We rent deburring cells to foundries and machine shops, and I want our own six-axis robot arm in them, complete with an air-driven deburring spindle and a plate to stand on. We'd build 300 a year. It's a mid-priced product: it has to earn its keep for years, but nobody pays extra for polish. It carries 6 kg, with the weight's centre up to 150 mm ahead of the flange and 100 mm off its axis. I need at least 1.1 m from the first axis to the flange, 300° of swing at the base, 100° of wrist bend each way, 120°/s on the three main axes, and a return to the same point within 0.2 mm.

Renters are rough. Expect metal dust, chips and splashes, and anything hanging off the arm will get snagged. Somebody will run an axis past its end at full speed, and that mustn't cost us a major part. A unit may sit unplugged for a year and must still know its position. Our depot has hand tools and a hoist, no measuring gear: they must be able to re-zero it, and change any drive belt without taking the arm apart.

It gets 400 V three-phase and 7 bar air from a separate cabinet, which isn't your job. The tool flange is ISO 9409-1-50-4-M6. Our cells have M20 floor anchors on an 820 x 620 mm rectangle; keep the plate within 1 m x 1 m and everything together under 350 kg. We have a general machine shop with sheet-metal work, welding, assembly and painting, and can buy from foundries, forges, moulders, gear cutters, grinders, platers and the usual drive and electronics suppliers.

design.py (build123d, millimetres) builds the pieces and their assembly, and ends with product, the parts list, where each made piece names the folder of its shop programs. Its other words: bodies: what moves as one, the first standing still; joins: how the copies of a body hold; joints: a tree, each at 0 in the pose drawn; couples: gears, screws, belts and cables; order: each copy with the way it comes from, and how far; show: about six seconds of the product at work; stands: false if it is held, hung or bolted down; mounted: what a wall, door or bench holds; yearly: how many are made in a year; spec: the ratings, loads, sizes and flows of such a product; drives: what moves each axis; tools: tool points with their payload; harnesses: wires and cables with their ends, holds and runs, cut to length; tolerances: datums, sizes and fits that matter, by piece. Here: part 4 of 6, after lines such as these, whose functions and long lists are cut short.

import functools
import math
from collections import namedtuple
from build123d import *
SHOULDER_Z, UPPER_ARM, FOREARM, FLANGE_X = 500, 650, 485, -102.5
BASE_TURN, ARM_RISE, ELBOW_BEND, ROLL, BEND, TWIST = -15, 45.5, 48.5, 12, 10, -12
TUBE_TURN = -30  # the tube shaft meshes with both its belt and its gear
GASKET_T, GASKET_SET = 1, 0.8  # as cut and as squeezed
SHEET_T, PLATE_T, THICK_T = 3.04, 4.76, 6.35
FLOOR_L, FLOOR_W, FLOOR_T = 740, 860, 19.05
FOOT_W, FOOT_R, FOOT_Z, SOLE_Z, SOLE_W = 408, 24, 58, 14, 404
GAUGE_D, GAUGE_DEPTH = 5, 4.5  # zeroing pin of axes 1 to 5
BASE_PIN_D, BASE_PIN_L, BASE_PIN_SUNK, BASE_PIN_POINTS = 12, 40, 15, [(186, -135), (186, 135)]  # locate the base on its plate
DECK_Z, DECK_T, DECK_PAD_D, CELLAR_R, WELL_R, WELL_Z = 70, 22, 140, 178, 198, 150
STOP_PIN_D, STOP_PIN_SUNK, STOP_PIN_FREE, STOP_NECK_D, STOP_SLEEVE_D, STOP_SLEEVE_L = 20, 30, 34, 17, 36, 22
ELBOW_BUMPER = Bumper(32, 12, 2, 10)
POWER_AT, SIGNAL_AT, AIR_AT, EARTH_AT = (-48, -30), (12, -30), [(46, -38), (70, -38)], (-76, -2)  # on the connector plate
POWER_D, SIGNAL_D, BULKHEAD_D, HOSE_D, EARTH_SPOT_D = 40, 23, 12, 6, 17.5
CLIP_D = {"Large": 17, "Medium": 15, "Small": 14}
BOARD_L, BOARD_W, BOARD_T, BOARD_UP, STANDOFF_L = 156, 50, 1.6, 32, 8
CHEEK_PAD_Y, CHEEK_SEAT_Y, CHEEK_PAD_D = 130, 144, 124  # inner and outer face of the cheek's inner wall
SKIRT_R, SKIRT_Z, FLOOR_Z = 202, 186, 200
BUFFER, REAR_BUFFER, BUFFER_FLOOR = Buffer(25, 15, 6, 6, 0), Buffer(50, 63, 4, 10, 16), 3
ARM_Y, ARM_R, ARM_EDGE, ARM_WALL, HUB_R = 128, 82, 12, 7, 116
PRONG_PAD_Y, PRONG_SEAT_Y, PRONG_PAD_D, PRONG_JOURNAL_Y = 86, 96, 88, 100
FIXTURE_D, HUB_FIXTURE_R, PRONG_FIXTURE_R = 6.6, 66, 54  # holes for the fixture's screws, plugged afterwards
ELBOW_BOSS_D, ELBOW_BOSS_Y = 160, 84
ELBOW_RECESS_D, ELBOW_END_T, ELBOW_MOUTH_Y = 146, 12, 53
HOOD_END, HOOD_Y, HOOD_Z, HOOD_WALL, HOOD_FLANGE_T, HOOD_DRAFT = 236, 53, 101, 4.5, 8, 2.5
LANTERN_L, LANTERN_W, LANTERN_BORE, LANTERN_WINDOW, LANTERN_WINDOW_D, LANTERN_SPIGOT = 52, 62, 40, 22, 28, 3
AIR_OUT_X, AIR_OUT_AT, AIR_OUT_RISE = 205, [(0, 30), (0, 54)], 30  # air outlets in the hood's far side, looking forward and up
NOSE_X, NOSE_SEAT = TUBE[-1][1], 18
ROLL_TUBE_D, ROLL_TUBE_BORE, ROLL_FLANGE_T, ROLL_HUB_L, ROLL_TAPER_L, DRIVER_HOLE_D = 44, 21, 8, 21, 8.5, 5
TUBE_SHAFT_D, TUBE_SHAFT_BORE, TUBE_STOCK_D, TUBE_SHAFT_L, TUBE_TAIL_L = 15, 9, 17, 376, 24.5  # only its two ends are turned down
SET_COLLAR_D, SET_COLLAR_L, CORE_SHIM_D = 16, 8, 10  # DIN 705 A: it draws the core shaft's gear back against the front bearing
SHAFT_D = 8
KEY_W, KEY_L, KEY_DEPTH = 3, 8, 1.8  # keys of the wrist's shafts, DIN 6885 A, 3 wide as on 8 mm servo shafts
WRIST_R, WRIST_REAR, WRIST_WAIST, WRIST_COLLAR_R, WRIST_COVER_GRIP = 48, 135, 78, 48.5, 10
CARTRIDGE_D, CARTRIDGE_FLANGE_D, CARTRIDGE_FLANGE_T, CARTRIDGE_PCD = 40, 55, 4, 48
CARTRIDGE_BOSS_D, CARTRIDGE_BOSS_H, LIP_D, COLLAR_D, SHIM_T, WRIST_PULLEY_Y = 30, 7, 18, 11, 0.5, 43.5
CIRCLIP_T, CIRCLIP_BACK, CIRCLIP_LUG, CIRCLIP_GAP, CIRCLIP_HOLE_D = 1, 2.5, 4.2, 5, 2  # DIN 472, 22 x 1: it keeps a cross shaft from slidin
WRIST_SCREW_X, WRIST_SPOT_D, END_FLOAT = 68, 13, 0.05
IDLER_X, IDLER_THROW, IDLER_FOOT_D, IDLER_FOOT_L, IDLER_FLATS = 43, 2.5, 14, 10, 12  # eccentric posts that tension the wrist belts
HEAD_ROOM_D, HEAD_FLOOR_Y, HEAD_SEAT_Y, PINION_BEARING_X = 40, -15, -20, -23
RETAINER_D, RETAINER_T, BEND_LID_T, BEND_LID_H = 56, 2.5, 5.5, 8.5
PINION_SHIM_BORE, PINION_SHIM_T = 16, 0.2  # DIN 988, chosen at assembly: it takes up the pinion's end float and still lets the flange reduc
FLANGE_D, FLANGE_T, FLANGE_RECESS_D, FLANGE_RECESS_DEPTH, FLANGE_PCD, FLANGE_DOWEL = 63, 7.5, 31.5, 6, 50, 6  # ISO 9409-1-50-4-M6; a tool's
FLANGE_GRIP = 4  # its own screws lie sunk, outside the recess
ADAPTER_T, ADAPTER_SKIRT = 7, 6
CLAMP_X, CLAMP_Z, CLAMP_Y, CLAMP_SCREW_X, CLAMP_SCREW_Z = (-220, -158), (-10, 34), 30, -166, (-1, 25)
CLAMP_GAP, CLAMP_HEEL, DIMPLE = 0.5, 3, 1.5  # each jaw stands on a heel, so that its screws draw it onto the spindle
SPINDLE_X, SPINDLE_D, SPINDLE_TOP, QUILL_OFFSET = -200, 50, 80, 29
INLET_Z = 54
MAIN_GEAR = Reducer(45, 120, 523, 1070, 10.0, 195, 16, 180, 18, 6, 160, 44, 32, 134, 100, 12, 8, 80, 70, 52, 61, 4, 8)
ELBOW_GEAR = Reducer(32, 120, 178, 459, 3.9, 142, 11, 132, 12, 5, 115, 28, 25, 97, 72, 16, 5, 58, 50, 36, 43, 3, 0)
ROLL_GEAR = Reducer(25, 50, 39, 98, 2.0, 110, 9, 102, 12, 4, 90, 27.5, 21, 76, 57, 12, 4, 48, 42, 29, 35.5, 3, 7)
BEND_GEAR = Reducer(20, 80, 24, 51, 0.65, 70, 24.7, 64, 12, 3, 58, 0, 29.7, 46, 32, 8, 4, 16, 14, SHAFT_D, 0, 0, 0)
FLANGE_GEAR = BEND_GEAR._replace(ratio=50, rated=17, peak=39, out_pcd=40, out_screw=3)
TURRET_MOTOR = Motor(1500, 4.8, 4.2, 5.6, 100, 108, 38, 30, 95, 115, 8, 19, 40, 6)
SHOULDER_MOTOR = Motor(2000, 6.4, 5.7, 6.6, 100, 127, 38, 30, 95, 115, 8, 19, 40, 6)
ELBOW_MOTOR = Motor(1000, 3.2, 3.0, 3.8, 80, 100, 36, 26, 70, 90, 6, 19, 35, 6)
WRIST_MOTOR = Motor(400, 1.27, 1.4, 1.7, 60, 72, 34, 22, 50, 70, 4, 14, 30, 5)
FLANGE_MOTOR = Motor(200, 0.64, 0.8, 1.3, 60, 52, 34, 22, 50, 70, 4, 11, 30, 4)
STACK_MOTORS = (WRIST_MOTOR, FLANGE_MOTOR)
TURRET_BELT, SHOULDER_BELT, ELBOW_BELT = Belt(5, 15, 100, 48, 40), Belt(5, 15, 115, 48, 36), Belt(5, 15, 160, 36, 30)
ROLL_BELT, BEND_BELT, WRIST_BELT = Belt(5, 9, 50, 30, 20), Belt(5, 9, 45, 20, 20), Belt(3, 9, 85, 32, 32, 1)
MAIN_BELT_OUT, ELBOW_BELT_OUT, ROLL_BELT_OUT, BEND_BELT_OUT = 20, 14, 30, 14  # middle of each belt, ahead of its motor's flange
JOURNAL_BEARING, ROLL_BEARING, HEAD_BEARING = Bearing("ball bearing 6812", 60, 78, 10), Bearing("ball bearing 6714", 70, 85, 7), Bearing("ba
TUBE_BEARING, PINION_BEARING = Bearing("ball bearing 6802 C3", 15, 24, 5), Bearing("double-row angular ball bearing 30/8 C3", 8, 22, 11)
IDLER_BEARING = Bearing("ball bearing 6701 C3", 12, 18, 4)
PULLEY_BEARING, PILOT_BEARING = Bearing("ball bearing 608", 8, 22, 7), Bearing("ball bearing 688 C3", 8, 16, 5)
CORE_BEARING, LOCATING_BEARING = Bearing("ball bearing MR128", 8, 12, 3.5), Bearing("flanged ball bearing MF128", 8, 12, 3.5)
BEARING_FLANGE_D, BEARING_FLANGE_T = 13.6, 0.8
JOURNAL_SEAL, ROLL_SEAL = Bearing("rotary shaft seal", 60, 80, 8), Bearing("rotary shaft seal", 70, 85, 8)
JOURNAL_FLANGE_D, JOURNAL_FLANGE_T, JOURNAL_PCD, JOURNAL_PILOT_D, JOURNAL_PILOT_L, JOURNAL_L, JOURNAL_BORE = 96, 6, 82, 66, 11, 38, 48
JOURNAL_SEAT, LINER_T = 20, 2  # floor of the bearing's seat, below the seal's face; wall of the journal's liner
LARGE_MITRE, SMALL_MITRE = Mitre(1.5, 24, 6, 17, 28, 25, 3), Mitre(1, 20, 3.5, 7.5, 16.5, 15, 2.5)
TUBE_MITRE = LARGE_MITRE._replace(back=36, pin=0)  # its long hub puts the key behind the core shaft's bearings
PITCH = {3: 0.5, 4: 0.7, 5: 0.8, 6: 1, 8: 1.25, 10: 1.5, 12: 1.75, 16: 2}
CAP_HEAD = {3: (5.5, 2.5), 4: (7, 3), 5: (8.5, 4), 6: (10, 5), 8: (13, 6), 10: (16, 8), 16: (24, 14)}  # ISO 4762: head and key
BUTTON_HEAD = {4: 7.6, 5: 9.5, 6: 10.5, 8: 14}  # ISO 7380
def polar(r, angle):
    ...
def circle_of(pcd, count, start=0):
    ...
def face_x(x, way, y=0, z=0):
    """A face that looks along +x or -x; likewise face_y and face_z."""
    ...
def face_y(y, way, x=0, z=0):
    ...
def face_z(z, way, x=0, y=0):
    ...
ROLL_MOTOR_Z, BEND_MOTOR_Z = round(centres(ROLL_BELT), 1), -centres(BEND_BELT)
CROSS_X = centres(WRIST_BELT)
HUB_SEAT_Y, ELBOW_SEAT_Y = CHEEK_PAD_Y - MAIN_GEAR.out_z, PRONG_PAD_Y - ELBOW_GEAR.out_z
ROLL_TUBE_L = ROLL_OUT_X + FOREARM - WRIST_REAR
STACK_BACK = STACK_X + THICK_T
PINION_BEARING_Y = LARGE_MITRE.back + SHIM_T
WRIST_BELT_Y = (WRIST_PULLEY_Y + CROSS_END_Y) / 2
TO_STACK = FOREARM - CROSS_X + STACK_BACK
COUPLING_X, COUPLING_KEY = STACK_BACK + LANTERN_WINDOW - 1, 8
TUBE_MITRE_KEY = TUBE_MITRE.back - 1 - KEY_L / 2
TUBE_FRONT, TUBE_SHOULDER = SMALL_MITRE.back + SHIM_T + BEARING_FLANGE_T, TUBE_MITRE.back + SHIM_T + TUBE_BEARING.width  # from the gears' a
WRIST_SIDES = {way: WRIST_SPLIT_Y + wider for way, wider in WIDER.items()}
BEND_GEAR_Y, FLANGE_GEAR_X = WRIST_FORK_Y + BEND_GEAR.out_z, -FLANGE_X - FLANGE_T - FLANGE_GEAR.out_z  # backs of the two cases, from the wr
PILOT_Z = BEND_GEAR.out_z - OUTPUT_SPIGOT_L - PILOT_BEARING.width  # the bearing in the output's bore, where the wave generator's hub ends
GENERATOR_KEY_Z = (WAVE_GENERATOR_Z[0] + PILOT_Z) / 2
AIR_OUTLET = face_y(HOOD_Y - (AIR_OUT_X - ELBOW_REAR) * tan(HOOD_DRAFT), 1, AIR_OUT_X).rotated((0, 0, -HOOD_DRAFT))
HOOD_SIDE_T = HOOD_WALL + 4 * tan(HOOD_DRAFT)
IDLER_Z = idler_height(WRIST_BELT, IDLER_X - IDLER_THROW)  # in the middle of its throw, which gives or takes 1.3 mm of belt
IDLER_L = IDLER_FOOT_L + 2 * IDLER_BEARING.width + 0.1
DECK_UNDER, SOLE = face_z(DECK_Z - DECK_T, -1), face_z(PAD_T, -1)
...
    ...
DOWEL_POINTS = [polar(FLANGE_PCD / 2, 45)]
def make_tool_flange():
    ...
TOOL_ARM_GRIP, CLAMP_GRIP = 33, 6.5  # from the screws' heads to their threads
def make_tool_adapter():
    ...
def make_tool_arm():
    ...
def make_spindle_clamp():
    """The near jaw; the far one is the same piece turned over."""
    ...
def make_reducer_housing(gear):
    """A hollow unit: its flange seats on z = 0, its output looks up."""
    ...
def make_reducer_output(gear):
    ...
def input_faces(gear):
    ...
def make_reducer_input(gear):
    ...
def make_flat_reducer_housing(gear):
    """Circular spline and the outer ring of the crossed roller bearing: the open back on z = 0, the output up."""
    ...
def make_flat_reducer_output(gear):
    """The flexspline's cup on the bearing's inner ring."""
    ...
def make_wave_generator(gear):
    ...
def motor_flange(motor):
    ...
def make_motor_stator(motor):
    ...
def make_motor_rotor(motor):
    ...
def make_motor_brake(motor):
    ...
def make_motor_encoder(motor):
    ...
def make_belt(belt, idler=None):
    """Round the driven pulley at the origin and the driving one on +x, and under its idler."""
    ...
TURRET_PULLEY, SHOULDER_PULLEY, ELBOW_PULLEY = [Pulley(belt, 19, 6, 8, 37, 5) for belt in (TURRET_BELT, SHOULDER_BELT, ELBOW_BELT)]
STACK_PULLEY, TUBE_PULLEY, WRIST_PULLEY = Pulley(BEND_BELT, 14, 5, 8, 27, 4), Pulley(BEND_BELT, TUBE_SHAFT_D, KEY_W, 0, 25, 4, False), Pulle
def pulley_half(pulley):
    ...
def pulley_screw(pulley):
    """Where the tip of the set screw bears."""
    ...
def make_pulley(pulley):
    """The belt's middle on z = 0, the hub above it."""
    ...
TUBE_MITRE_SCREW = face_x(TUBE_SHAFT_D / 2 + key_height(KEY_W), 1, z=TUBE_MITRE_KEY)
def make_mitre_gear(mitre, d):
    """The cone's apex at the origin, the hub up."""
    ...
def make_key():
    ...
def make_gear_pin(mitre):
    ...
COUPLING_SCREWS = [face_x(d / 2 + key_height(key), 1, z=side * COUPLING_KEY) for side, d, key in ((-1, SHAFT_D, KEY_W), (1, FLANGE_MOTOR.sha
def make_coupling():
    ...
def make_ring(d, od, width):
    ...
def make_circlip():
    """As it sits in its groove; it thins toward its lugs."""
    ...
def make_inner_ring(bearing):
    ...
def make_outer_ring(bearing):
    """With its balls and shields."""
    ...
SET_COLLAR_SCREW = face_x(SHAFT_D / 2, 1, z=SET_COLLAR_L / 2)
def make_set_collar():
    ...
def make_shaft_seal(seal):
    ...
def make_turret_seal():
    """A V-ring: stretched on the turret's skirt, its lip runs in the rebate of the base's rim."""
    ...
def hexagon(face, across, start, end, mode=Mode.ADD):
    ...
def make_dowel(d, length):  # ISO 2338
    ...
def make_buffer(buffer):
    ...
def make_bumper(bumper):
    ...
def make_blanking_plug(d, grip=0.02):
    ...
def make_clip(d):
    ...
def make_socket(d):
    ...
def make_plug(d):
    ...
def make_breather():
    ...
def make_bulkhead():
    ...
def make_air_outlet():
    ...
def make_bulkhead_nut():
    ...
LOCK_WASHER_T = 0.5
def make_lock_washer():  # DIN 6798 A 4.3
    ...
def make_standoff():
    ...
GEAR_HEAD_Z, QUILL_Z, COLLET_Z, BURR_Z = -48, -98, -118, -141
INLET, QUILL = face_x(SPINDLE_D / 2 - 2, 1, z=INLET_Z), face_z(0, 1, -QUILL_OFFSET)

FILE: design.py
BLOW_PORT = face_x(SPINDLE_D / 2 - 8, 1, BLOW_TAP.face.origin.Y - 2, INLET_Z + 10)
DIMPLES = [face_y(way * (SPINDLE_D / 2 - DIMPLE), way, z=z) for way, z in zip((-1, 1), CLAMP_SCREW_Z)]
COLLET, COLLET_THREAD = QUILL.offset(COLLET_Z), 10


def make_spindle():
    r = SPINDLE_D / 2
    with BuildPart() as spindle:
        turned([(0, GEAR_HEAD_Z + 2), (12, GEAR_HEAD_Z + 2), (12, GEAR_HEAD_Z), (r + 1, GEAR_HEAD_Z), (r + 3, GEAR_HEAD_Z + 2), (r + 3, CLAMP_Z[0]), (r, CLAMP_Z[0]),
                (r, SPINDLE_TOP - 4), (r - 4, SPINDLE_TOP), (0, SPINDLE_TOP)])
        turned([(0, QUILL_Z), (12.5, QUILL_Z), (12.5, QUILL_Z + 4), (11.7, QUILL_Z + 4), (14.5, GEAR_HEAD_Z + 1), (21, GEAR_HEAD_Z + 1), (23, GEAR_HEAD_Z + 3), (23, -22), (20, -19), (0, -19)], QUILL)
        block(face_z(0, 1, -QUILL_OFFSET / 2), QUILL_OFFSET, 45, 0, GEAR_HEAD_Z + 3, -20)
        for port, thread, spot_face in ((INLET, 10, 17), (BLOW_PORT, 5, 10)):
            bore(port, spot_face, 0, above=10)
            bore(port, thread, 9)
        turned([(0, -1), (2.5, -1), (2.5, 2), (1.2, 2.5), (1.8, 4.5), (0, 5.5)], face_x(-r, -1, z=10))  # oiler
        for face in DIMPLES:
            bore(face, CLAMP_TAP.size + 0.1, 0)
        rod(QUILL, 10.1, QUILL_Z, -30, Mode.SUBTRACT)
    return spindle.part


def make_spindle_shaft():
    free, top = QUILL_Z - 0.2 - COLLET_Z, -30.2 - COLLET_Z
    with BuildPart() as shaft:
        turned([(4.2, 4), (5, 4), (5, 14), (6, 14), (6, free), (5, free), (5, top), (0, top), (0, free + 2), (3.5, free + 2), (3.5, 9)], COLLET)
    return shaft.part


def make_collet():
    with BuildPart() as collet:
        turned([(2.98, 0.6), (3.5, 0.6), (4.3, 2), (4.3, 3.3), (3.5, 9), (3.5, QUILL_Z - COLLET_Z), (3.1, QUILL_Z - COLLET_Z), (3.1, 12), (2.98, 12)])
        for angle in (0, 120, 240):
            block(Plane.XY.rotated((0, 0, angle)), 3, 0.4, 0, 0, 15, Mode.SUBTRACT, [(3.5, 0)])
    return collet.part


def make_collet_nut():
    with BuildPart() as nut:
        turned([(3.5, 0), (5.2, 0), (6.5, 4), (6.5, 12), (COLLET_THREAD / 2, 12), (COLLET_THREAD / 2, 2), (4.3, 2), (3.5, 0.6)])
        hexagon(Plane.XY, 12, 0, 12, Mode.INTERSECT)
    return nut.part


def make_burr():
    with BuildPart() as burr:
        with BuildSketch(QUILL.offset(BURR_Z)):
            Polygon(*[polar(4.5 if k % 2 else 3.8, 15 * k + 10 * (k % 2)) for k in range(24)], align=None)
        extrude(amount=16)
        rod(QUILL, 6, BURR_Z + 16, QUILL_Z)
    return burr.part


def make_air_valve():
    """With its nipple toward -x, a regulating knob and the plug for the supply hose."""
    with BuildPart() as valve:
        rod(face_x(0, 1), 10, -7, 17)
        hexagon(face_x(0, 1), 14, 0, 10)
        block(face_z(0, 1, 29, 4), 28, 20, 3, -10, 10)
        rod(face_z(0, 1, 29, 4), 16, 10, 26)
        rod(face_x(0, 1, 4, -4), 7, 43, 51)
        rod(face_x(0, 1, 4, 20), 8, 8, 29)
        hexagon(face_z(0, 1, 11, 4), 9, 15, 25)
        rod(face_z(0, 1, 11, 4), 7, 25, 31)
    return valve.part


def make_hose_nipple():
    with BuildPart() as nipple:
        hexagon(Plane.XY, 8, 0, 4)
        rod(Plane.XY, 5, -4, 0)
        Hole(1)
    return nipple.part


@functools.cache
def make_screw(standard, size, length):
    """A socket cap screw, a button head or a set screw."""
    head, key = CAP_HEAD[size]
    r, tip, brim = size / 2, min(0.12 * size, 0.6), BUTTON_HEAD.get(size, 0) / 2
    top = {"ISO4762": [(r, 0), (head / 2, 0), (head / 2, 0.9 * size), (head / 2 - 0.1 * size, size), (0, size)],
           "ISO7380": [(r, 0), (brim, 0), (brim, 0.08 * size), (0.79 * brim, 0.34 * size), (0.4 * size, 0.55 * size), (0, 0.55 * size)],
           "ISO4026": [(r, 0), (0, 0)]}[standard]
    with BuildPart() as screw:
        turned([(0, -length), (r - tip, -length), (r, tip - length), *top])
        hexagon(face_z(top[-1][1], 1), key * {"ISO4762": 1, "ISO7380": 0.75, "ISO4026": 0.62}[standard], -0.45 * size, 0, Mode.SUBTRACT)
    return screw.part


# ================================================================ places
def on(frame, face=Plane.XY, z=0, turn=0):
    """So far above a face of a link, and turned about its normal."""
    return frame * face.location * Location((0, 0, z), (0, 0, turn))


def up(frame, z, turn=0):
    return on(frame, Plane.XY, z, turn)


OVER = Rot(180, 0, 0)
BASE = Location((0, 0, FLOOR_T), (0, 0, BASE_TURN))
TURRET = Pos(0, 0, FLOOR_T)
ARM = TURRET * Location((0, 0, SHOULDER_Z), (0, ARM_RISE, 0))
ELBOW = ARM * Location((-UPPER_ARM, 0, 0), (0, -ELBOW_BEND, 0))
WRIST = ELBOW * Location((-FOREARM, 0, 0), (ROLL, 0, 0)) * OVER  # its thicker prong is on the far side
HEAD = WRIST * Rot(0, -BEND, 0)
TOOL = HEAD * OVER * Rot(TWIST, 0, 0)

FRONT_COVER, PANEL = [on(BASE, taps.face, GASKET_SET) for taps in BOX_TAPS.values()]
BOARD = on(PANEL, STANDOFF_TAPS.face, STANDOFF_L)
POWER, SIGNAL, *AIR_IN = [PANEL * Pos(*at, PLATE_T) for at in (POWER_AT, SIGNAL_AT, *AIR_AT)]
AIR_OUT = [up(on(ELBOW, AIR_OUTLET) * Pos(at), 0, AIR_OUT_RISE) for at in AIR_OUT_AT]

EARTHS = {"plate": on(PANEL, EARTH_TAP.face), "base": on(BASE, BASE_EARTH_TAPS[0].face), "bond": on(BASE, BASE_EARTH_TAPS[1].face), "turret": on(TURRET, TURRET_EARTH_TAP.face, turn=-90),
          "upper arm": on(ARM, ARM_EARTH_TAP.face, turn=180), "elbow": on(ELBOW, ELBOW_EARTH_TAP.face, turn=-90)}  # each wire leaves along x
GAUGE_PLUGS = [on(frame, GAUGES[axis][0].face) for axis, frame in enumerate((BASE, TURRET, ARM, ELBOW), 1)]
HATCHES = {"turret": (TURRET_HATCH_TAPS, TURRET), "upper arm": (ARM_HATCH_TAPS, ARM), "elbow": (ELBOW_HATCH_TAPS, ELBOW)}

GEAR_1, MOTOR_1 = on(TURRET, NECK_TAPS.face), on(TURRET, TURRET_MOTOR_TAPS.face)
GEAR_2, MOTOR_2 = on(TURRET, face_y(-HUB_SEAT_Y, -1, z=SHOULDER_Z), turn=-90), on(TURRET, SHOULDER_MOTOR_TAPS.face, turn=-90)
GEAR_3, MOTOR_3 = on(ARM, face_y(-ELBOW_SEAT_Y, -1, -UPPER_ARM)), on(ARM, ELBOW_MOTOR_TAPS.face)
GEAR_4, STACK = on(ELBOW, ROLL_GEAR_TAPS.face, turn=90), on(ELBOW, face_x(STACK_BACK, -1))
GEAR_5, GEAR_6 = on(WRIST, face_y(-BEND_GEAR_Y, 1)), on(HEAD, HEAD_TAPS.face)
MOTOR_4, MOTOR_5, MOTOR_6 = STACK * Pos(0, ROLL_MOTOR_Z), STACK * Pos(0, BEND_MOTOR_Z), up(STACK, -LANTERN_L)
WHEEL_1, WHEEL_2 = on(GEAR_1, input_faces(MAIN_GEAR)[1]), on(GEAR_2, input_faces(MAIN_GEAR)[0])
WHEEL_3, WHEEL_4 = on(GEAR_3, input_faces(ELBOW_GEAR)[0]), on(GEAR_4, input_faces(ROLL_GEAR)[1])
JOURNAL_2, JOURNAL_3 = on(TURRET, CHEEK_JOURNAL_TAPS.face), on(ARM, PRONG_JOURNAL_TAPS.face, turn=90)
SEAL_2, SEAL_3 = on(ARM, face_y(ARM_Y, -1)), on(ELBOW, face_y(ELBOW_BOSS_Y, -1))
JOURNAL_BEARINGS = [up(seal, JOURNAL_SEAT - JOURNAL_BEARING.width) for seal in (SEAL_2, SEAL_3)]
LANTERN, NOSE = on(ELBOW, face_x(STACK_BACK, 1)), on(ELBOW, face_x(NOSE_X, 1))
ROLL_TUBE, OUTPUT_5 = on(WRIST * OVER, face_x(WRIST_REAR + ROLL_TUBE_L, -1)), on(HEAD, face_y(-BEND_GEAR_Y, 1))

# Shafts of the wrist, each from the apex of its mitre gear.
TUBE_LINE, CORE_LINE = [on(WRIST * OVER, face_x(CROSS_X, 1), turn=turn) for turn in (TUBE_TURN, 0)]
BEND_LINE, CROSS_LINE, CENTRE_LINE = on(WRIST, face_y(0, -1, CROSS_X)), on(WRIST, face_y(0, 1, CROSS_X)), on(WRIST, face_y(0, 1))
PINION_LINE = on(HEAD, face_x(0, -1), turn=180 - BEND)
GENERATORS = [GEAR_5, up(PINION_LINE, FLANGE_GEAR_X)]
ROTOR_2, ROTOR_4, ROTOR_5 = up(MOTOR_2, 0, 180 / SHOULDER_BELT.driver), up(MOTOR_4, 0, 90), up(MOTOR_5, 0, 180 / BEND_BELT.driver - 90)
ROTOR_6, COUPLING = up(CORE_LINE, TO_STACK + LANTERN_L) * OVER, up(CORE_LINE, FOREARM - CROSS_X + COUPLING_X)
PULLEY_1, PULLEY_2, PULLEY_3 = up(MOTOR_1, MAIN_BELT_OUT), up(ROTOR_2, MAIN_BELT_OUT), up(MOTOR_3, ELBOW_BELT_OUT)
PULLEY_4, PULLEY_5, PULLEY_TUBE = up(ROTOR_4, ROLL_BELT_OUT) * OVER, up(ROTOR_5, BEND_BELT_OUT), up(TUBE_LINE, TO_STACK - BEND_BELT_OUT)
WRIST_PULLEYS = [up(GEAR_5, BEND_GEAR_Y - BEND_BELT_Y), up(BEND_LINE, BEND_BELT_Y), up(CROSS_LINE, WRIST_BELT_Y), up(CENTRE_LINE, WRIST_BELT_Y)]
PILOT_BEARINGS = [up(place, PILOT_Z) for place in GENERATORS]
PULLEY_BEARINGS = [GEAR_5 * OVER, up(BEND_LINE, WRIST_SIDES[-1] + CARTRIDGE_BOSS_H - PULLEY_BEARING.width)]
LOCATING_BEARINGS = [up(TUBE_LINE, TUBE_FRONT - BEARING_FLANGE_T), up(TUBE_LINE, TUBE_FRONT + TUBE_SHAFT_L + BEARING_FLANGE_T) * OVER]
SET_COLLAR = up(CORE_LINE, TUBE_FRONT + TUBE_SHAFT_L + BEARING_FLANGE_T + SHIM_T)
PINION_BEARINGS = [up(line, PINION_BEARING_Y) for line in (BEND_LINE, CROSS_LINE, CENTRE_LINE)] + [up(PINION_LINE, -PINION_BEARING_X)]
TUBE_BEARINGS = [up(TUBE_LINE, TUBE_MITRE.back + SHIM_T), up(WHEEL_4, wheel_length(ROLL_WHEEL) - TUBE_BEARING.width)]
TUBE_SPACER_L = ROLL_BELT_OUT - BEND_BELT_OUT - 2 * pulley_half(TUBE_PULLEY)
IDLERS = [on(WRIST, tap.face, turn=-90 * way) * Pos(0, IDLER_THROW) for way, tap in IDLER_TAPS.items()]
IDLER_BEARINGS = [up(post, IDLER_FOOT_L + k * IDLER_BEARING.width) for post in IDLERS for k in (0, 1)]
SMALL_MITRES = [CORE_LINE, CROSS_LINE, CENTRE_LINE, PINION_LINE]
GEAR_PINS = {**{f"Small gear pin-{k}": on(line, pin_face(SMALL_MITRE)) for k, line in enumerate(SMALL_MITRES, 1)}, "Large gear pin-1": on(BEND_LINE, pin_face(LARGE_MITRE))}
KEYS = [*[on(place, key_floor(SHAFT_D)) for place in WRIST_PULLEYS], on(TUBE_LINE, key_floor(TUBE_SHAFT_D, TUBE_MITRE_KEY)), on(PULLEY_TUBE, key_floor(TUBE_SHAFT_D)),
        on(COUPLING, key_floor(SHAFT_D, -COUPLING_KEY)), *[on(place, key_floor(SHAFT_D, GENERATOR_KEY_Z)) for place in GENERATORS]]
FLANGE, ADAPTER = on(TOOL, face_x(FLANGE_X + FLANGE_T, -1)), on(TOOL, face_x(FLANGE_X, -1))
SPINDLE = TOOL * Pos(SPINDLE_X, 0, 0)
JAWS = [TOOL, up(TOOL, sum(CLAMP_Z)) * OVER]
NIPPLES = [on(TOOL, BLOW_TAP.face), on(SPINDLE, BLOW_PORT), on(TOOL, NOZZLE_TAP.face)]

# Cable clips: link, tapped hole, turn, size and body
CLIPS = [(BASE, BASE_CLIP_TAP, -90, CLIP_D["Large"], "base"), (TURRET, TURRET_CLIP_TAP, -30, CLIP_D["Large"], "turret"), (TURRET, CHEEK_CLIP_TAP, 0, CLIP_D["Medium"], "turret"),
         (ARM, ARM_CLIP_TAP, 90, CLIP_D["Medium"], "upper arm"), (ARM, PRONG_CLIP_TAP, 90, CLIP_D["Small"], "upper arm")]
CLIP_PLACES = [on(frame, tap.face, turn=turn) for frame, tap, turn, _, _ in CLIPS]

# ================================================================ screws
Fixing = namedtuple("Fixing", "standard size length body places")
SCREW_NAMES = {"ISO4762": "Cap screw", "ISO7380": "Button screw", "ISO4026": "Set screw"}


def caps(size, length, body, frame, points, standard="ISO4762"):
    return Fixing(standard, size, length, body, [frame * Pos(point) for point in points])


def into(taps, frame, grip, length, body, standard="ISO4762"):
    return caps(taps.size, length, body, on(frame, taps.face, grip), taps.points, standard)


def cover_screws(taps, frame, body, t=SHEET_T):
    return into(taps, frame, GASKET_SET + t, 12, body, "ISO7380")


def output_screws(gear, frame, grip, length, body):
    return caps(gear.out_screw, length, body, up(frame, gear.out_z + grip), output_points(gear))


def wheel_screws(wheel, frame, length, body):
    return caps(wheel.gear.in_screw, length, body, up(frame, wheel_length(wheel)), circle_of(wheel.gear.in_pcd, 6))


def motor_screws(motor, frame, grip, length, body):
    return caps(motor.screw, length, body, up(frame, grip), circle_of(motor.pcd, 4, 45))


def grub(size, length, body, frame, tip):
    return Fixing("ISO4026", size, length, body, [on(frame, tip, length)])


def pulley_grub(pulley, frame, body):
    return grub(pulley.screw, pulley.screw if pulley.hub_d else 6, body, frame, pulley_screw(pulley))


FIXINGS = {
    "base": into(FLOOR_TAPS, up(BASE, -FLOOR_T), FOOT_Z, 75, "base"),
    "box cover": cover_screws(BOX_TAPS[-1], BASE, "base"),
    "connector plate": cover_screws(BOX_TAPS[1], BASE, "base", PLATE_T),
    "bottom cover": cover_screws(CELLAR_TAPS, BASE, "base"),
    "elbow stop": into(ELBOW_STOP_TAP, ELBOW, ELBOW_BUMPER.floor, 20, "elbow"),
    "sockets": into(SOCKET_TAPS, PANEL, 3, 8, "base"),
    "board": caps(3, 6, "base", up(BOARD, BOARD_T), BOARD_POINTS),
    "gear 1": into(NECK_TAPS, TURRET, MAIN_GEAR.flange, 30, "turret"),
    "output 1": output_screws(MAIN_GEAR, on(BASE, NECK_TAPS.face), DECK_T, 35, "base"),
    "wheel 1": wheel_screws(TURRET_WHEEL, WHEEL_1, 30, "input 1"),
    "motor 1": motor_screws(TURRET_MOTOR, MOTOR_1, THICK_T, 20, "turret")._replace(standard="ISO7380"),  # low heads, which the belt passes over
    "plate 1": into(TURRET_MOTOR_TAPS, TURRET, THICK_T, 16, "turret"),
    "pulley 1": pulley_grub(TURRET_PULLEY, PULLEY_1, "rotor 1"),
    "gear 2": into(HUB_TAPS, ARM, MAIN_GEAR.flange, 30, "upper arm"),
    "output 2": output_screws(MAIN_GEAR, GEAR_2, CHEEK_SEAT_Y - CHEEK_PAD_Y, 30, "turret"),
    "wheel 2": wheel_screws(SHOULDER_WHEEL, WHEEL_2, 55, "input 2"),
    "motor 2": motor_screws(SHOULDER_MOTOR, MOTOR_2, THICK_T, 20, "turret"),
    "plate 2": into(SHOULDER_MOTOR_TAPS, TURRET, THICK_T, 16, "turret"),
    "pulley 2": pulley_grub(SHOULDER_PULLEY, PULLEY_2, "rotor 2"),
    "journal 2": into(CHEEK_JOURNAL_TAPS, TURRET, JOURNAL_FLANGE_T, 16, "turret"),
    "turret buffers": into(TURRET_BUFFER_TAPS, TURRET, BUFFER_FLOOR, 12, "turret", "ISO7380"),
    "fork buffer": into(ARM_BUFFER_TAP, ARM, BUFFER_FLOOR, 12, "upper arm", "ISO7380"),
    "lid": cover_screws(LID_TAPS, TURRET, "turret", PLATE_T),
    **{f"{body} hatch": cover_screws(taps, frame, body) for body, (taps, frame) in HATCHES.items()},
    **{f"shoulder cover {k}": cover_screws(taps, TURRET, "turret") for k, taps in enumerate(ARCH_TAPS.values(), 1)},
    "gear 3": into(ELBOW_GEAR_TAPS, ELBOW, ELBOW_GEAR.flange, 20, "elbow"),
    "output 3": output_screws(ELBOW_GEAR, GEAR_3, PRONG_SEAT_Y - PRONG_PAD_Y, 20, "upper arm"),
    "wheel 3": wheel_screws(ELBOW_WHEEL, WHEEL_3, 45, "input 3"),
    "motor 3": motor_screws(ELBOW_MOTOR, MOTOR_3, PLATE_T, 16, "upper arm"),
    "plate 3": into(ELBOW_MOTOR_TAPS, ARM, PLATE_T, 12, "upper arm"),
    "pulley 3": pulley_grub(ELBOW_PULLEY, PULLEY_3, "rotor 3"),
    "journal 3": into(PRONG_JOURNAL_TAPS, ARM, JOURNAL_FLANGE_T, 16, "upper arm"),
    **{f"round cover {k}": cover_screws(taps, ARM, "upper arm") for k, taps in enumerate(COVER_TAPS.values(), 1)},
    "gear 4": into(ROLL_GEAR_TAPS, ELBOW, ROLL_GEAR.flange, 20, "elbow"),
    "output 4": output_screws(ROLL_GEAR, up(ROLL_TUBE, -ROLL_GEAR.out_z), ROLL_FLANGE_T, 16, "wrist"),
    "wheel 4": wheel_screws(ROLL_WHEEL, WHEEL_4, 30, "input 4"),
    "forearm": into(ROOT_TAPS, ELBOW, ELBOW_END_T, 20, "elbow"),
    "motor 4": motor_screws(WRIST_MOTOR, MOTOR_4 * OVER, motor_flange(WRIST_MOTOR), 20, "elbow"),
    "motor 5": motor_screws(WRIST_MOTOR, MOTOR_5 * OVER, motor_flange(WRIST_MOTOR), 20, "elbow"),
    "motor 6": into(LANTERN_TAPS, STACK, LANTERN_L + motor_flange(FLANGE_MOTOR), 70, "elbow"),
    "pulley 4": pulley_grub(STACK_PULLEY, PULLEY_4, "rotor 4"),
    "pulley 5": pulley_grub(STACK_PULLEY, PULLEY_5, "rotor 5"),
    "tube pulley": pulley_grub(TUBE_PULLEY, PULLEY_TUBE, "tube shaft"),
    "set collar": grub(4, 4, "rotor 6", SET_COLLAR, SET_COLLAR_SCREW),
    "coupling on shaft": grub(4, 6, "rotor 6", COUPLING, COUPLING_SCREWS[0]),
    "coupling on motor": grub(4, 4, "rotor 6", COUPLING, COUPLING_SCREWS[1]),
    "stack": into(STACK_TAPS, ELBOW, THICK_T, 16, "elbow"),
    "tie bar": into(TIE_BAR_TAPS, LANTERN, SHEET_T, 8, "elbow", "ISO7380"),
    "hood": into(HOOD_TAPS, ELBOW, HOOD_FLANGE_T, 16, "elbow"),
    "wrist": into(ROLL_TUBE_TAPS, ROLL_TUBE, WRIST_REAR - WRIST_SCREW_X, 80, "wrist"),
    "gear 5": into(BEND_GEAR_TAPS, WRIST, BEND_GEAR.flange + BEND_LID_T, 35, "wrist"),
    "output 5": caps(BEND_GEAR.out_screw, 16, "head", on(HEAD, face_y(HEAD_FLOOR_Y, 1)), output_points(BEND_GEAR)),
    "head journal": into(HEAD_JOURNAL_TAPS, WRIST, CARTRIDGE_FLANGE_T, 10, "wrist"),
    **{f"cartridge {k}": into(taps, WRIST, CARTRIDGE_FLANGE_T, 10, "wrist") for k, taps in enumerate(CARTRIDGE_TAPS.values(), 1)},
    **{f"wrist cover {k}": into(taps, WRIST, WRIST_COVER_GRIP, 16, "wrist") for k, taps in enumerate(WRIST_COVER_TAPS.values(), 1)},
    **{f"wrist pulley {k}": pulley_grub(WRIST_PULLEY, WRIST_PULLEYS[k - 1], body) for k, body in enumerate(("input 5", "bend shaft", "cross shaft", "centre shaft"), 1)},
    **{f"tensioner {k}": into(tap, WRIST, IDLER_L, 25, "wrist") for k, tap in enumerate(IDLER_TAPS.values(), 1)},
    "tube mitre": grub(4, 4, "tube shaft", TUBE_LINE, TUBE_MITRE_SCREW),
    "gear 6": into(HEAD_TAPS, HEAD, FLANGE_GEAR.flange, 30, "head"),
    "output 6": caps(FLANGE_GEAR.out_screw, 10, "flange", up(FLANGE, FLANGE_GRIP), output_points(FLANGE_GEAR)),
    "adapter": into(FLANGE_TAPS, FLANGE, ADAPTER_T, 14, "flange"),
    "tool arm": into(ADAPTER_TAPS, ADAPTER, TOOL_ARM_GRIP, 40, "flange"),
    **{f"clamp {k}": into(taps, TOOL, CLAMP_GRIP, 16, "flange") for k, taps in enumerate(TOOL_ARM_TAPS.values(), 1)},
    **{f"spindle {k}": grub(CLAMP_TAP.size, 6, "flange", SPINDLE, face) for k, face in enumerate(DIMPLES, 1)},
    "spare hole": into(SPARE_TAP, TOOL, 0, 6, "flange", "ISO7380"),
    **{f"clip {k}": into(tap, frame, 2, 12, body) for k, (frame, tap, _, _, body) in enumerate(CLIPS, 1)},
}


def screw_name(fixing):
    return f"{SCREW_NAMES[fixing.standard]} M{fixing.size}x{fixing.length}"


def screws(name):
    return [place * make_screw(*fixing[:3]) for fixing in FIXINGS.values() if screw_name(fixing) == name for place in fixing.places]


if __name__ == "__main__":
    main_housing, main_output, main_input = make_reducer_housing(MAIN_GEAR), make_reducer_output(MAIN_GEAR), make_reducer_input(MAIN_GEAR)
    small_mitre, wrist_pulley = make_mitre_gear(SMALL_MITRE, SHAFT_D), make_pulley(WRIST_PULLEY)
    assembly = Compound(children=[
        up(BASE, -FLOOR_T) * make_floor_plate(),  # Floor plate-1
        *[BASE * Pos(point) * make_base_pad() for point in BOLT_POINTS],  # Base pad
        *[BASE * Pos(*point, -BASE_PIN_SUNK) * make_dowel(BASE_PIN_D, BASE_PIN_L) for point in BASE_PIN_POINTS],  # Base dowel
        BASE * make_base(),  # Base-1
        on(BASE, STOP_SOCKET.face) * make_stop_pin(),  # Stop pin-1
        on(BASE, STOP_SOCKET.face, STOP_PIN_FREE) * make_ring(STOP_NECK_D - 0.4, STOP_SLEEVE_D, STOP_SLEEVE_L),  # Turret bumper-1
        *[place * make_blanking_plug(GAUGE_D, 0.1) for place in GAUGE_PLUGS],  # Gauge plug
        on(BASE, SOLE) * make_bottom_gasket(),  # Bottom gasket-1

        on(BASE, SOLE, GASKET_SET) * make_bottom_cover(),  # Bottom cover-1
        *[on(BASE, taps.face) * make_box_gasket() for taps in BOX_TAPS.values()],  # Box gasket
        FRONT_COVER * make_box_cover(),  # Box cover-1
        on(FRONT_COVER, BREATHER_TAP.face) * make_breather(),  # Breather-1
        PANEL * make_connector_plate(),  # Connector plate-1
        POWER * make_socket(POWER_D),  # Power socket-1
        SIGNAL * make_socket(SIGNAL_D),  # Signal socket-1
        POWER * make_plug(POWER_D),  # Power plug-1
        SIGNAL * make_plug(SIGNAL_D),  # Signal plug-1
        *[place * make_bulkhead() for place in AIR_IN],  # Air bulkhead
        *[place * make_air_outlet() for place in AIR_OUT],  # Air outlet
        *[up(place, -wall) * make_bulkhead_nut() for places, wall in ((AIR_IN, PLATE_T), (AIR_OUT, HOOD_SIDE_T)) for place in places],  # Bulkhead nut
        *[on(PANEL, STANDOFF_TAPS.face) * Pos(point) * make_standoff() for point in BOARD_POINTS],  # Standoff
        *[place * make_lock_washer() for place in EARTHS.values()],  # Earth lock washer
        *[up(place, LOCK_WASHER_T) * make_screw("ISO4762", EARTH_TAP.size, 6) for place in EARTHS.values()],  # Earth stud
        BOARD * make_encoder_board(),  # Encoder board-1
        up(BASE, SLEEVE_COLLAR_Z + RING_L) * OVER * make_main_centring_ring(),  # Main centring ring-1
        up(BASE, SLEEVE_COLLAR_Z) * make_cable_sleeve(),  # Cable sleeve-1
        *[place * make_clip(CLIP_D["Large"]) for place in CLIP_PLACES[:2]],  # Large cable clip
        *[place * make_clip(CLIP_D["Medium"]) for place in CLIP_PLACES[2:4]],  # Medium cable clip
        CLIP_PLACES[4] * make_clip(CLIP_D["Small"]),  # Small cable clip-1

        TURRET * make_turret(),  # Turret-1
        on(TURRET, RIM_SEAL_FACE) * make_turret_seal(),  # Turret seal-1
        WHEEL_2 * make_shoulder_centring_ring(),  # Shoulder centring ring-1
        *[place * main_housing for place in (GEAR_1, on(ARM, HUB_TAPS.face))],  # Main reducer housing
        *[place * main_output for place in (on(BASE, NECK_TAPS.face), GEAR_2)],  # Main reducer output
        *[place * main_input for place in (GEAR_1, GEAR_2)],  # Main reducer input
        *[place * make_main_motor_plate() for place in (MOTOR_1, MOTOR_2)],  # Main motor plate
        WHEEL_1 * make_reducer_pulley(TURRET_WHEEL),  # Turret reducer pulley-1
        MOTOR_1 * make_motor_stator(TURRET_MOTOR),  # Turret motor stator-1
        MOTOR_1 * make_motor_rotor(TURRET_MOTOR),  # Turret motor rotor-1
        MOTOR_1 * make_motor_brake(TURRET_MOTOR),  # Turret motor brake-1
        MOTOR_1 * make_motor_encoder(TURRET_MOTOR),  # Turret motor encoder-1
        PULLEY_1 * make_pulley(TURRET_PULLEY),  # Turret motor pulley-1
        up(TURRET, SKIRT_Z - MAIN_BELT_OUT) * make_belt(TURRET_BELT),  # Turret belt-1
        WHEEL_2 * make_reducer_pulley(SHOULDER_WHEEL),  # Shoulder reducer pulley-1
        MOTOR_2 * make_motor_stator(SHOULDER_MOTOR),  # Shoulder motor stator-1
        ROTOR_2 * make_motor_rotor(SHOULDER_MOTOR),  # Shoulder motor rotor-1
        MOTOR_2 * make_motor_brake(SHOULDER_MOTOR),  # Shoulder motor brake-1
        MOTOR_2 * make_motor_encoder(SHOULDER_MOTOR),  # Shoulder motor encoder-1
        PULLEY_2 * make_pulley(SHOULDER_PULLEY),  # Shoulder motor pulley-1
        up(GEAR_2, CHEEK_SEAT_Y + MAIN_BELT_OUT - HUB_SEAT_Y) * make_belt(SHOULDER_BELT),  # Shoulder belt-1
        *[on(TURRET, taps.face) * make_shoulder_gasket() for taps in ARCH_TAPS.values()],  # Shoulder gasket
        *[on(TURRET, taps.face, GASKET_SET) * make_shoulder_cover() for taps in ARCH_TAPS.values()],  # Shoulder cover
        on(TURRET, LID_TAPS.face) * make_lid_gasket(),  # Lid gasket-1
        on(TURRET, LID_TAPS.face, GASKET_SET) * make_turret_lid(),  # Turret lid-1
        *[on(frame, taps.face) * make_hatch_gasket() for taps, frame in HATCHES.values()],  # Hatch gasket
        *[on(frame, taps.face, GASKET_SET) * make_hatch_plate() for taps, frame in HATCHES.values()],  # Hatch plate
        *[on(TURRET, TURRET_BUFFER_TAPS.face) * Pos(point) * make_buffer(BUFFER) for point in TURRET_BUFFER_TAPS.points],  # Buffer
        on(ARM, ARM_BUFFER_TAP.face) * make_buffer(BUFFER),  # Buffer-3
        on(TURRET, REAR_BUFFER_TAP.face) * make_buffer(REAR_BUFFER),  # Rear buffer-1
        *[place * make_journal() for place in (JOURNAL_2, JOURNAL_3)],  # Journal
        *[place * make_journal_liner() for place in (JOURNAL_2, JOURNAL_3)],  # Journal liner
        *[place * make_inner_ring(JOURNAL_BEARING) for place in JOURNAL_BEARINGS],  # Journal bearing inner
        *[place * make_outer_ring(JOURNAL_BEARING) for place in JOURNAL_BEARINGS],  # Journal bearing outer
        *[place * make_shaft_seal(JOURNAL_SEAL) for place in (SEAL_2, SEAL_3)],  # Journal seal

        ARM * make_upper_arm(),  # Upper arm-1
        *[on(ARM, face) * make_blanking_plug(FIXTURE_D) for face in FIXTURE_HOLES],  # Blanking plug
        *[on(ARM, taps.face) * make_round_gasket() for taps in COVER_TAPS.values()],  # Round gasket
        *[on(ARM, taps.face, GASKET_SET) * make_round_cover() for taps in COVER_TAPS.values()],  # Round cover
        on(ELBOW, ELBOW_GEAR_TAPS.face) * make_reducer_housing(ELBOW_GEAR),  # Elbow reducer housing-1
        GEAR_3 * make_reducer_output(ELBOW_GEAR),  # Elbow reducer output-1
        GEAR_3 * make_reducer_input(ELBOW_GEAR),  # Elbow reducer input-1
        WHEEL_3 * make_elbow_centring_ring(),  # Elbow centring ring-1
        WHEEL_3 * make_reducer_pulley(ELBOW_WHEEL),  # Elbow reducer pulley-1
        MOTOR_3 * make_elbow_motor_plate(),  # Elbow motor plate-1
        MOTOR_3 * make_motor_stator(ELBOW_MOTOR),  # Elbow motor stator-1
        MOTOR_3 * make_motor_rotor(ELBOW_MOTOR),  # Elbow motor rotor-1
        MOTOR_3 * make_motor_brake(ELBOW_MOTOR),  # Elbow motor brake-1
        MOTOR_3 * make_motor_encoder(ELBOW_MOTOR),  # Elbow motor encoder-1
        PULLEY_3 * make_pulley(ELBOW_PULLEY),  # Elbow motor pulley-1
        up(GEAR_3, PRONG_SEAT_Y + ELBOW_BELT_OUT - ELBOW_SEAT_Y) * make_belt(ELBOW_BELT),  # Elbow belt-1

        ELBOW * make_elbow_housing(),  # Elbow housing-1
        ELBOW * make_elbow_hood(),  # Elbow hood-1
        on(ELBOW, ELBOW_STOP_TAP.face) * make_bumper(ELBOW_BUMPER),  # Elbow bumper-1
        ELBOW * make_forearm(),  # Forearm-1
        GEAR_4 * make_reducer_housing(ROLL_GEAR),  # Roll reducer housing-1
        up(ROLL_TUBE, -ROLL_GEAR.out_z) * make_reducer_output(ROLL_GEAR),  # Roll reducer output-1
        GEAR_4 * make_reducer_input(ROLL_GEAR),  # Roll reducer input-1
        WHEEL_4 * make_reducer_pulley(ROLL_WHEEL),  # Roll reducer pulley-1
        STACK * make_wrist_motor_plate(),  # Wrist motor plate-1
        *[up(place, THICK_T, turn) * make_nut_bar() for place in (MOTOR_4, MOTOR_5) for turn in (0, 180)],  # Nut bar
        *[place * make_motor_stator(WRIST_MOTOR) for place in (MOTOR_4, MOTOR_5)],  # Wrist motor stator
        *[place * make_motor_rotor(WRIST_MOTOR) for place in (ROTOR_4, ROTOR_5)],  # Wrist motor rotor
        *[place * make_motor_brake(WRIST_MOTOR) for place in (MOTOR_4, MOTOR_5)],  # Wrist motor brake
        *[place * make_motor_encoder(WRIST_MOTOR) for place in (MOTOR_4, MOTOR_5)],  # Wrist motor encoder
        *[place * make_pulley(STACK_PULLEY) for place in (PULLEY_4, PULLEY_5)],  # Wrist motor pulley
        PULLEY_TUBE * make_pulley(TUBE_PULLEY),  # Tube pulley-1
        up(STACK, ROLL_BELT_OUT, 90) * make_belt(ROLL_BELT),  # Roll belt-1
        up(STACK, BEND_BELT_OUT, -90) * make_belt(BEND_BELT),  # Bend belt-1
        LANTERN * make_motor_lantern(),  # Motor lantern-1
        on(LANTERN, TIE_BAR_TAPS.face) * make_tie_bar(),  # Tie bar-1
        MOTOR_6 * make_motor_stator(FLANGE_MOTOR),  # Flange motor stator-1
        ROTOR_6 * make_motor_rotor(FLANGE_MOTOR),  # Flange motor rotor-1
        MOTOR_6 * make_motor_brake(FLANGE_MOTOR),  # Flange motor brake-1
        MOTOR_6 * make_motor_encoder(FLANGE_MOTOR),  # Flange motor encoder-1
        COUPLING * make_coupling(),  # Coupling-1
        ROLL_TUBE * make_roll_tube(),  # Roll tube-1
        up(NOSE, NOSE_SEAT - ROLL_BEARING.width) * make_inner_ring(ROLL_BEARING),  # Roll bearing inner-1
        up(NOSE, NOSE_SEAT - ROLL_BEARING.width) * make_outer_ring(ROLL_BEARING),  # Roll bearing outer-1
        up(NOSE, 1) * make_shaft_seal(ROLL_SEAL),  # Roll seal-1
        up(TUBE_LINE, TUBE_FRONT) * make_shaft(TUBE_SHAFT),  # Tube shaft-1
        *[up(place, -SHIM_T) * make_ring(SHAFT_D, CORE_SHIM_D, SHIM_T) for place in LOCATING_BEARINGS],  # Core shim
        SET_COLLAR * make_set_collar(),  # Set collar-1
        up(CORE_LINE, SMALL_MITRE.front) * make_shaft(CORE_SHAFT),  # Core shaft-1
        *[place * make_inner_ring(TUBE_BEARING) for place in TUBE_BEARINGS],  # Tube bearing inner
        *[place * make_outer_ring(TUBE_BEARING) for place in TUBE_BEARINGS],  # Tube bearing outer
        *[place * make_inner_ring(LOCATING_BEARING) for place in LOCATING_BEARINGS],  # Locating bearing inner
        *[place * make_outer_ring(LOCATING_BEARING) for place in LOCATING_BEARINGS],  # Locating bearing outer
        up(LOCATING_BEARINGS[0], LOCATING_BEARING.width) * make_inner_ring(CORE_BEARING),  # Core bearing inner-1
        up(LOCATING_BEARINGS[0], LOCATING_BEARING.width) * make_outer_ring(CORE_BEARING),  # Core bearing outer-1

        WRIST * make_wrist_fork(),  # Wrist fork-1
        WRIST * make_wrist_cover(),  # Wrist cover-1
        WRIST * OVER * make_bend_cover(),  # Bend cover-1
        TUBE_LINE * make_mitre_gear(TUBE_MITRE, TUBE_SHAFT_D),  # Tube mitre gear-1
        BEND_LINE * make_mitre_gear(LARGE_MITRE, SHAFT_D),  # Bend mitre gear-1
        *[place * small_mitre for place in SMALL_MITRES],  # Small mitre gear
        *[on(line, pin_face(SMALL_MITRE)) * make_gear_pin(SMALL_MITRE) for line in SMALL_MITRES],  # Small gear pin
        GEAR_PINS["Large gear pin-1"] * make_gear_pin(LARGE_MITRE),  # Large gear pin-1
        *[place * make_key() for place in KEYS],  # Shaft key
        up(TUBE_LINE, TUBE_MITRE.back) * make_ring(TUBE_SHAFT_D, TUBE_SHAFT_D + 3, SHIM_T),  # Tube shim-1
        up(TUBE_BEARINGS[1], TUBE_BEARING.width) * make_ring(TUBE_SHAFT_D, TUBE_SHAFT_D + 3, TUBE_SPACER_L),  # Tube spacer-1
        up(BEND_LINE, LARGE_MITRE.back) * make_ring(SHAFT_D, COLLAR_D, SHIM_T),  # Bend shim-1
        up(PINION_LINE, SMALL_MITRE.back) * make_ring(SHAFT_D, COLLAR_D, -PINION_BEARING_X - SMALL_MITRE.back),  # Pinion spacer-1
        on(WRIST, CARTRIDGE_TAPS[1].face) * make_bearing_cartridge(),  # Bearing cartridge-1
        on(WRIST, CARTRIDGE_TAPS[-1].face) * make_bend_cartridge(),  # Bend cartridge-1
        on(WRIST, HEAD_JOURNAL_TAPS.face) * make_head_journal(),  # Head journal-1
        up(BEND_LINE, LARGE_MITRE.front) * make_shaft(BEND_SHAFT),  # Bend shaft-1
        *[up(line, SMALL_MITRE.front) * make_shaft(CROSS_SHAFT) for line in (CROSS_LINE, CENTRE_LINE)],  # Cross shaft
        up(PINION_LINE, SMALL_MITRE.front) * make_shaft(PINION_SHAFT),  # Pinion shaft-1
        *[place * make_inner_ring(PINION_BEARING) for place in PINION_BEARINGS],  # Pinion bearing inner
        *[place * make_outer_ring(PINION_BEARING) for place in PINION_BEARINGS],  # Pinion bearing outer
        *[up(place, -CIRCLIP_T) * make_circlip() for place in PINION_BEARINGS[1:3]],  # Circlip
        *[place * wrist_pulley for place in WRIST_PULLEYS],  # Wrist pulley
        *[on(side, face_y(y, -1)) * make_belt(WRIST_BELT, (IDLER_X - IDLER_THROW, IDLER_Z)) for side, y in ((WRIST * OVER, BEND_BELT_Y), (WRIST, WRIST_BELT_Y))],  # Wrist belt
        *[place * make_tensioner_post() for place in IDLERS],  # Tensioner post
        *[place * make_inner_ring(IDLER_BEARING) for place in IDLER_BEARINGS],  # Idler bearing inner
        *[place * make_outer_ring(IDLER_BEARING) for place in IDLER_BEARINGS],  # Idler bearing outer
        up(PINION_BEARINGS[3], PINION_BEARING.width) * make_ring(PINION_SHIM_BORE, PINION_BEARING.od - 0.1, PINION_SHIM_T),  # Pinion shim-1
        up(PINION_BEARINGS[3], PINION_BEARING.width + PINION_SHIM_T) * make_bearing_retainer(),  # Bearing retainer-1
        GEAR_5 * make_flat_reducer_housing(BEND_GEAR),  # Bend reducer housing-1
        OUTPUT_5 * make_flat_reducer_output(BEND_GEAR),  # Bend reducer output-1
        GENERATORS[0] * make_wave_generator(BEND_GEAR),  # Bend reducer input-1
        up(GEAR_5, BEND_GEAR_Y - INPUT_SHAFT_Y) * OVER * make_shaft(INPUT_SHAFT),  # Input shaft-1
        GEAR_5 * OVER * make_bend_lid(),  # Bend lid-1
        up(OUTPUT_5, BEND_GEAR.out_z) * make_bend_hub(),  # Bend hub-1
        *[place * make_inner_ring(PULLEY_BEARING) for place in PULLEY_BEARINGS],  # Pulley bearing inner
        *[place * make_outer_ring(PULLEY_BEARING) for place in PULLEY_BEARINGS],  # Pulley bearing outer
        *[place * make_inner_ring(PILOT_BEARING) for place in PILOT_BEARINGS],  # Pilot bearing inner
        *[place * make_outer_ring(PILOT_BEARING) for place in PILOT_BEARINGS],  # Pilot bearing outer

        HEAD * make_wrist_head(),  # Wrist head-1
        up(CENTRE_LINE, HEAD_BEARING_Y) * make_inner_ring(HEAD_BEARING),  # Head bearing inner-1
        up(CENTRE_LINE, HEAD_BEARING_Y) * make_outer_ring(HEAD_BEARING),  # Head bearing outer-1
        GEAR_6 * make_flat_reducer_housing(FLANGE_GEAR),  # Flange reducer housing-1
        on(TOOL, HEAD_TAPS.face) * make_flat_reducer_output(FLANGE_GEAR),  # Flange reducer output-1
        GENERATORS[1] * make_wave_generator(FLANGE_GEAR),  # Flange reducer input-1
        FLANGE * make_tool_flange(),  # Tool flange-1

        *[ADAPTER * Pos(*point, z) * make_dowel(FLANGE_DOWEL, 12) for points, z in ((DOWEL_POINTS, -6), (ADAPTER_PINS.points, 0.5)) for point in points],  # Dowel
        ADAPTER * make_tool_adapter(),  # Tool adapter-1
        TOOL * make_tool_arm(),  # Tool arm-1
        *[place * make_spindle_clamp() for place in JAWS],  # Spindle clamp
        SPINDLE * make_spindle(),  # Spindle-1
        SPINDLE * make_spindle_shaft(),  # Spindle shaft-1
        on(SPINDLE, COLLET) * make_collet(),  # Collet-1
        on(SPINDLE, COLLET) * make_collet_nut(),  # Collet nut-1
        SPINDLE * make_burr(),  # Burr-1
        SPINDLE * Pos(INLET.origin) * make_air_valve(),  # Air valve-1
        *[place * make_hose_nipple() for place in NIPPLES],  # Hose nipple

        *screws("Set screw M3x6"),  # Set screw M3x6
        *screws("Set screw M4x4"),  # Set screw M4x4
        *screws("Set screw M4x6"),  # Set screw M4x6
        *screws("Set screw M5x5"),  # Set screw M5x5
        *screws("Set screw M5x6"),  # Set screw M5x6
        *screws("Cap screw M3x6"),  # Cap screw M3x6
        *screws("Cap screw M3x10"),  # Cap screw M3x10
        *screws("Cap screw M3x16"),  # Cap screw M3x16
        *screws("Cap screw M3x25"),  # Cap screw M3x25
        *screws("Cap screw M3x30"),  # Cap screw M3x30
        *screws("Cap screw M3x35"),  # Cap screw M3x35
        *screws("Cap screw M3x45"),  # Cap screw M3x45
        *screws("Cap screw M4x8"),  # Cap screw M4x8
        *screws("Cap screw M4x16"),  # Cap screw M4x16
        *screws("Cap screw M4x20"),  # Cap screw M4x20
        *screws("Cap screw M4x30"),  # Cap screw M4x30
        *screws("Cap screw M4x55"),  # Cap screw M4x55
        *screws("Cap screw M4x70"),  # Cap screw M4x70
        *screws("Cap screw M5x12"),  # Cap screw M5x12
        *screws("Cap screw M5x16"),  # Cap screw M5x16
        *screws("Cap screw M5x20"),  # Cap screw M5x20
        *screws("Cap screw M5x80"),  # Cap screw M5x80
        *screws("Cap screw M6x12"),  # Cap screw M6x12
        *screws("Cap screw M6x14"),  # Cap screw M6x14
        *screws("Cap screw M6x16"),  # Cap screw M6x16
        *screws("Cap screw M6x20"),  # Cap screw M6x20
        *screws("Cap screw M6x30"),  # Cap screw M6x30
        *screws("Cap screw M6x40"),  # Cap screw M6x40
        *screws("Cap screw M8x20"),  # Cap screw M8x20
        *screws("Cap screw M8x30"),  # Cap screw M8x30
        *screws("Cap screw M8x35"),  # Cap screw M8x35
        *screws("Cap screw M10x20"),  # Cap screw M10x20
        *screws("Cap screw M16x75"),  # Cap screw M16x75
        *screws("Button screw M4x8"),  # Button screw M4x8
        *screws("Button screw M5x6"),  # Button screw M5x6
        *screws("Button screw M5x12"),  # Button screw M5x12
        *screws("Button screw M6x12"),  # Button screw M6x12
        *screws("Button screw M8x20"),  # Button screw M8x20
    ])


# ================================================================ product
RED, ORANGE = "#d2202a paint", "#f0552d paint"
AIR_MOTOR = "air motor with offset spindle, 300 W, 6 bar, 20000 rpm idle, for 6 mm shanks"


def made(material, finish, *names):
    return {name: {"folder": name.lower().replace(" ", "_"), "material": material, "finish": finish} for name in names}


def bought(name, grams, material="alloy steel", finish="bright steel", **more):
    return {"bought": name, "material": material, "finish": finish, "grams": grams, **more}


def spot(frame, x=0, y=0, z=0):
    return [round(v, 3) for v in (frame * Pos(x, y, z)).position]


def way(frame, x=0, y=0, z=0):
    """A direction of a frame; its z axis if none is named."""
    return [round(v, 6) for v in ((frame * Pos(x, y, z if x or y or z else 1)).position - frame.position).normalized()]


def threads(face, points, size, depth, male=False, pitch=None):
    return [{"male": male, "d": size, "pitch": pitch or PITCH[size], "from": spot(face.location, *p), "to": spot(face.location, *p, -depth)} for p in points]


def reducer_pieces(name, gear, shares=(0.66, 0.23, 0.11)):
    housing, output, shaft = [round(1000 * gear.kg * share) for share in shares]
    hollow = gear.in_pcd > 0
    sold = f"strain wave reducer, {'sealed hollow high-torque' if hollow else 'flat cup'} unit {gear.size}, {gear.ratio} to 1, {gear.rated} N m, with sealed crossed roller bearing"
    inputs = [t for face in input_faces(gear) for t in threads(face, circle_of(gear.in_pcd, 6), gear.in_screw, 10)] if hollow else []
    return {f"{name} reducer housing": bought(sold, housing, finish="grey steel"),
            f"{name} reducer output": bought(sold, output, threads=threads(face_z(gear.out_z, 1), output_points(gear), gear.out_screw, 2.5 * gear.out_screw)),
            f"{name} reducer input": bought(sold, shaft, threads=inputs)}


def motor_pieces(name, motor):
    sold = f"AC servo motor 400 V {motor.watts} W, {motor.torque} N m, {motor.amps} A, 3000 rpm (5000 at most), with 24 V brake and absolute encoder"
    holes = [] if motor in STACK_MOTORS else threads(Plane.XY, circle_of(motor.pcd, 4, 45), motor.screw, motor_flange(motor))
    return {f"{name} motor stator": bought(sold, round(560 * motor.kg), finish="black paint", threads=holes),
            f"{name} motor rotor": bought(sold, round(240 * motor.kg)),
            f"{name} motor brake": bought(sold, round(160 * motor.kg), finish="grey steel"),
            f"{name} motor encoder": bought(sold, round(40 * motor.kg), "PBT-GF30", "dark grey plastic")}


def bearing_pieces(name, bearing, grams):
    sold = f"{bearing.name}, sealed, {bearing.d} x {bearing.od} x {bearing.width}"
    return {f"{name} bearing {ring}": bought(sold, round(grams * share, 1), "bearing steel", "ground steel") for ring, share in (("inner", 0.35), ("outer", 0.65))}


def belt_piece(belt):
    length = belt.teeth * belt.pitch
    return bought(f"timing belt HTD {belt.pitch}M, {belt.width} wide, endless, {length} long, {belt.teeth} teeth", round(length * belt.width * belt.pitch / 1450), "rubber", "black rubber")


def pulley_piece(pulley, grams):
    wall = (pulley.hub_d / 2 or 12) - pulley_screw(pulley).origin.X
    return bought(f"timing pulley HTD {pulley.belt.pitch}M, {pulley.belt.driver} teeth, {pulley.belt.width} mm belt, bore {pulley.bore} with keyway {pulley.key} JS9", grams, "aluminium 6061", "aluminium",
                  threads=threads(pulley_screw(pulley).offset(wall), [(0, 0)], pulley.screw, wall))


def mitre_piece(mitre, d, grams):
    wall = mitre.hub / 2 - TUBE_MITRE_SCREW.origin.X
    hub = "pin hole" if mitre.pin else f"keyway {KEY_W} JS9"
    return bought(f"stock bevel gear 1:1, module {mitre.module}, {mitre.teeth} teeth, hardened, bore {d} with {hub}", grams, finish="blackened steel",
                  threads=[] if mitre.pin else threads(TUBE_MITRE_SCREW.offset(wall), [(0, 0)], 4, wall))


def pin_piece(mitre, grams):
    return bought(f"coiled spring pin ISO 8748, {mitre.pin} x {mitre.hub - 1}", grams, "spring steel")


def bumper_piece(bumper, grams):
    return bought(f"polyurethane ring bumper {bumper.d} x {bumper.height}, 92 Shore A, bonded to a steel cup for an M{bumper.screw} cap screw", grams, "polyurethane", "black plastic")


def seal_piece(seal, grams):
    return bought(f"{seal.name} {seal.d} x {seal.od} x {seal.width}, type A, FKM", grams, "rubber", "black rubber")


def connector_pieces(name, d, pitch, poles, grams):
    return {f"{name} {part}": bought(f"circular {kind} M{d}, {poles}", round(grams * share), "zinc", "black paint", threads=threads(face_z(18, 1), [(0, 0)], d, 10, part == "socket", pitch))
            for part, kind, share in (("socket", "panel socket", 1), ("plug", "cable plug with coupling nut", 2.3))}


def copies(name, *numbers):
    return [f"{name}-{k}" for k in numbers or (1,)]


def motor_copies(name, k=1, parts=("stator", "rotor", "brake", "encoder")):
    return [f"{name} motor {part}-{k}" for part in parts]


def motor_case(name, k=1):
    return motor_copies(name, k, ("stator", "brake", "encoder"))


def reducer_copies(name, k=1):
    return [f"{name} reducer {part}-{k}" for part in ("housing", "output", "input")]


def rings(name, k=1):
    return [f"{name} bearing {ring}-{k}" for ring in ("inner", "outer")]


def earth_copies(name):
    return [f"Earth {part}-{list(EARTHS).index(name) + 1}" for part in ("lock washer", "stud")]


SCREW_COPIES = {}
for use, fixing in FIXINGS.items():
    before = sum(len(SCREW_COPIES[other]) for other in SCREW_COPIES if screw_name(FIXINGS[other]) == screw_name(fixing))
    SCREW_COPIES[use] = copies(screw_name(fixing), *range(before + 1, before + len(fixing.places) + 1))


def with_screws(bodies):
    return {body: names + [name for use, fixing in FIXINGS.items() if fixing.body == body for name in SCREW_COPIES[use]] for body, names in bodies.items()}
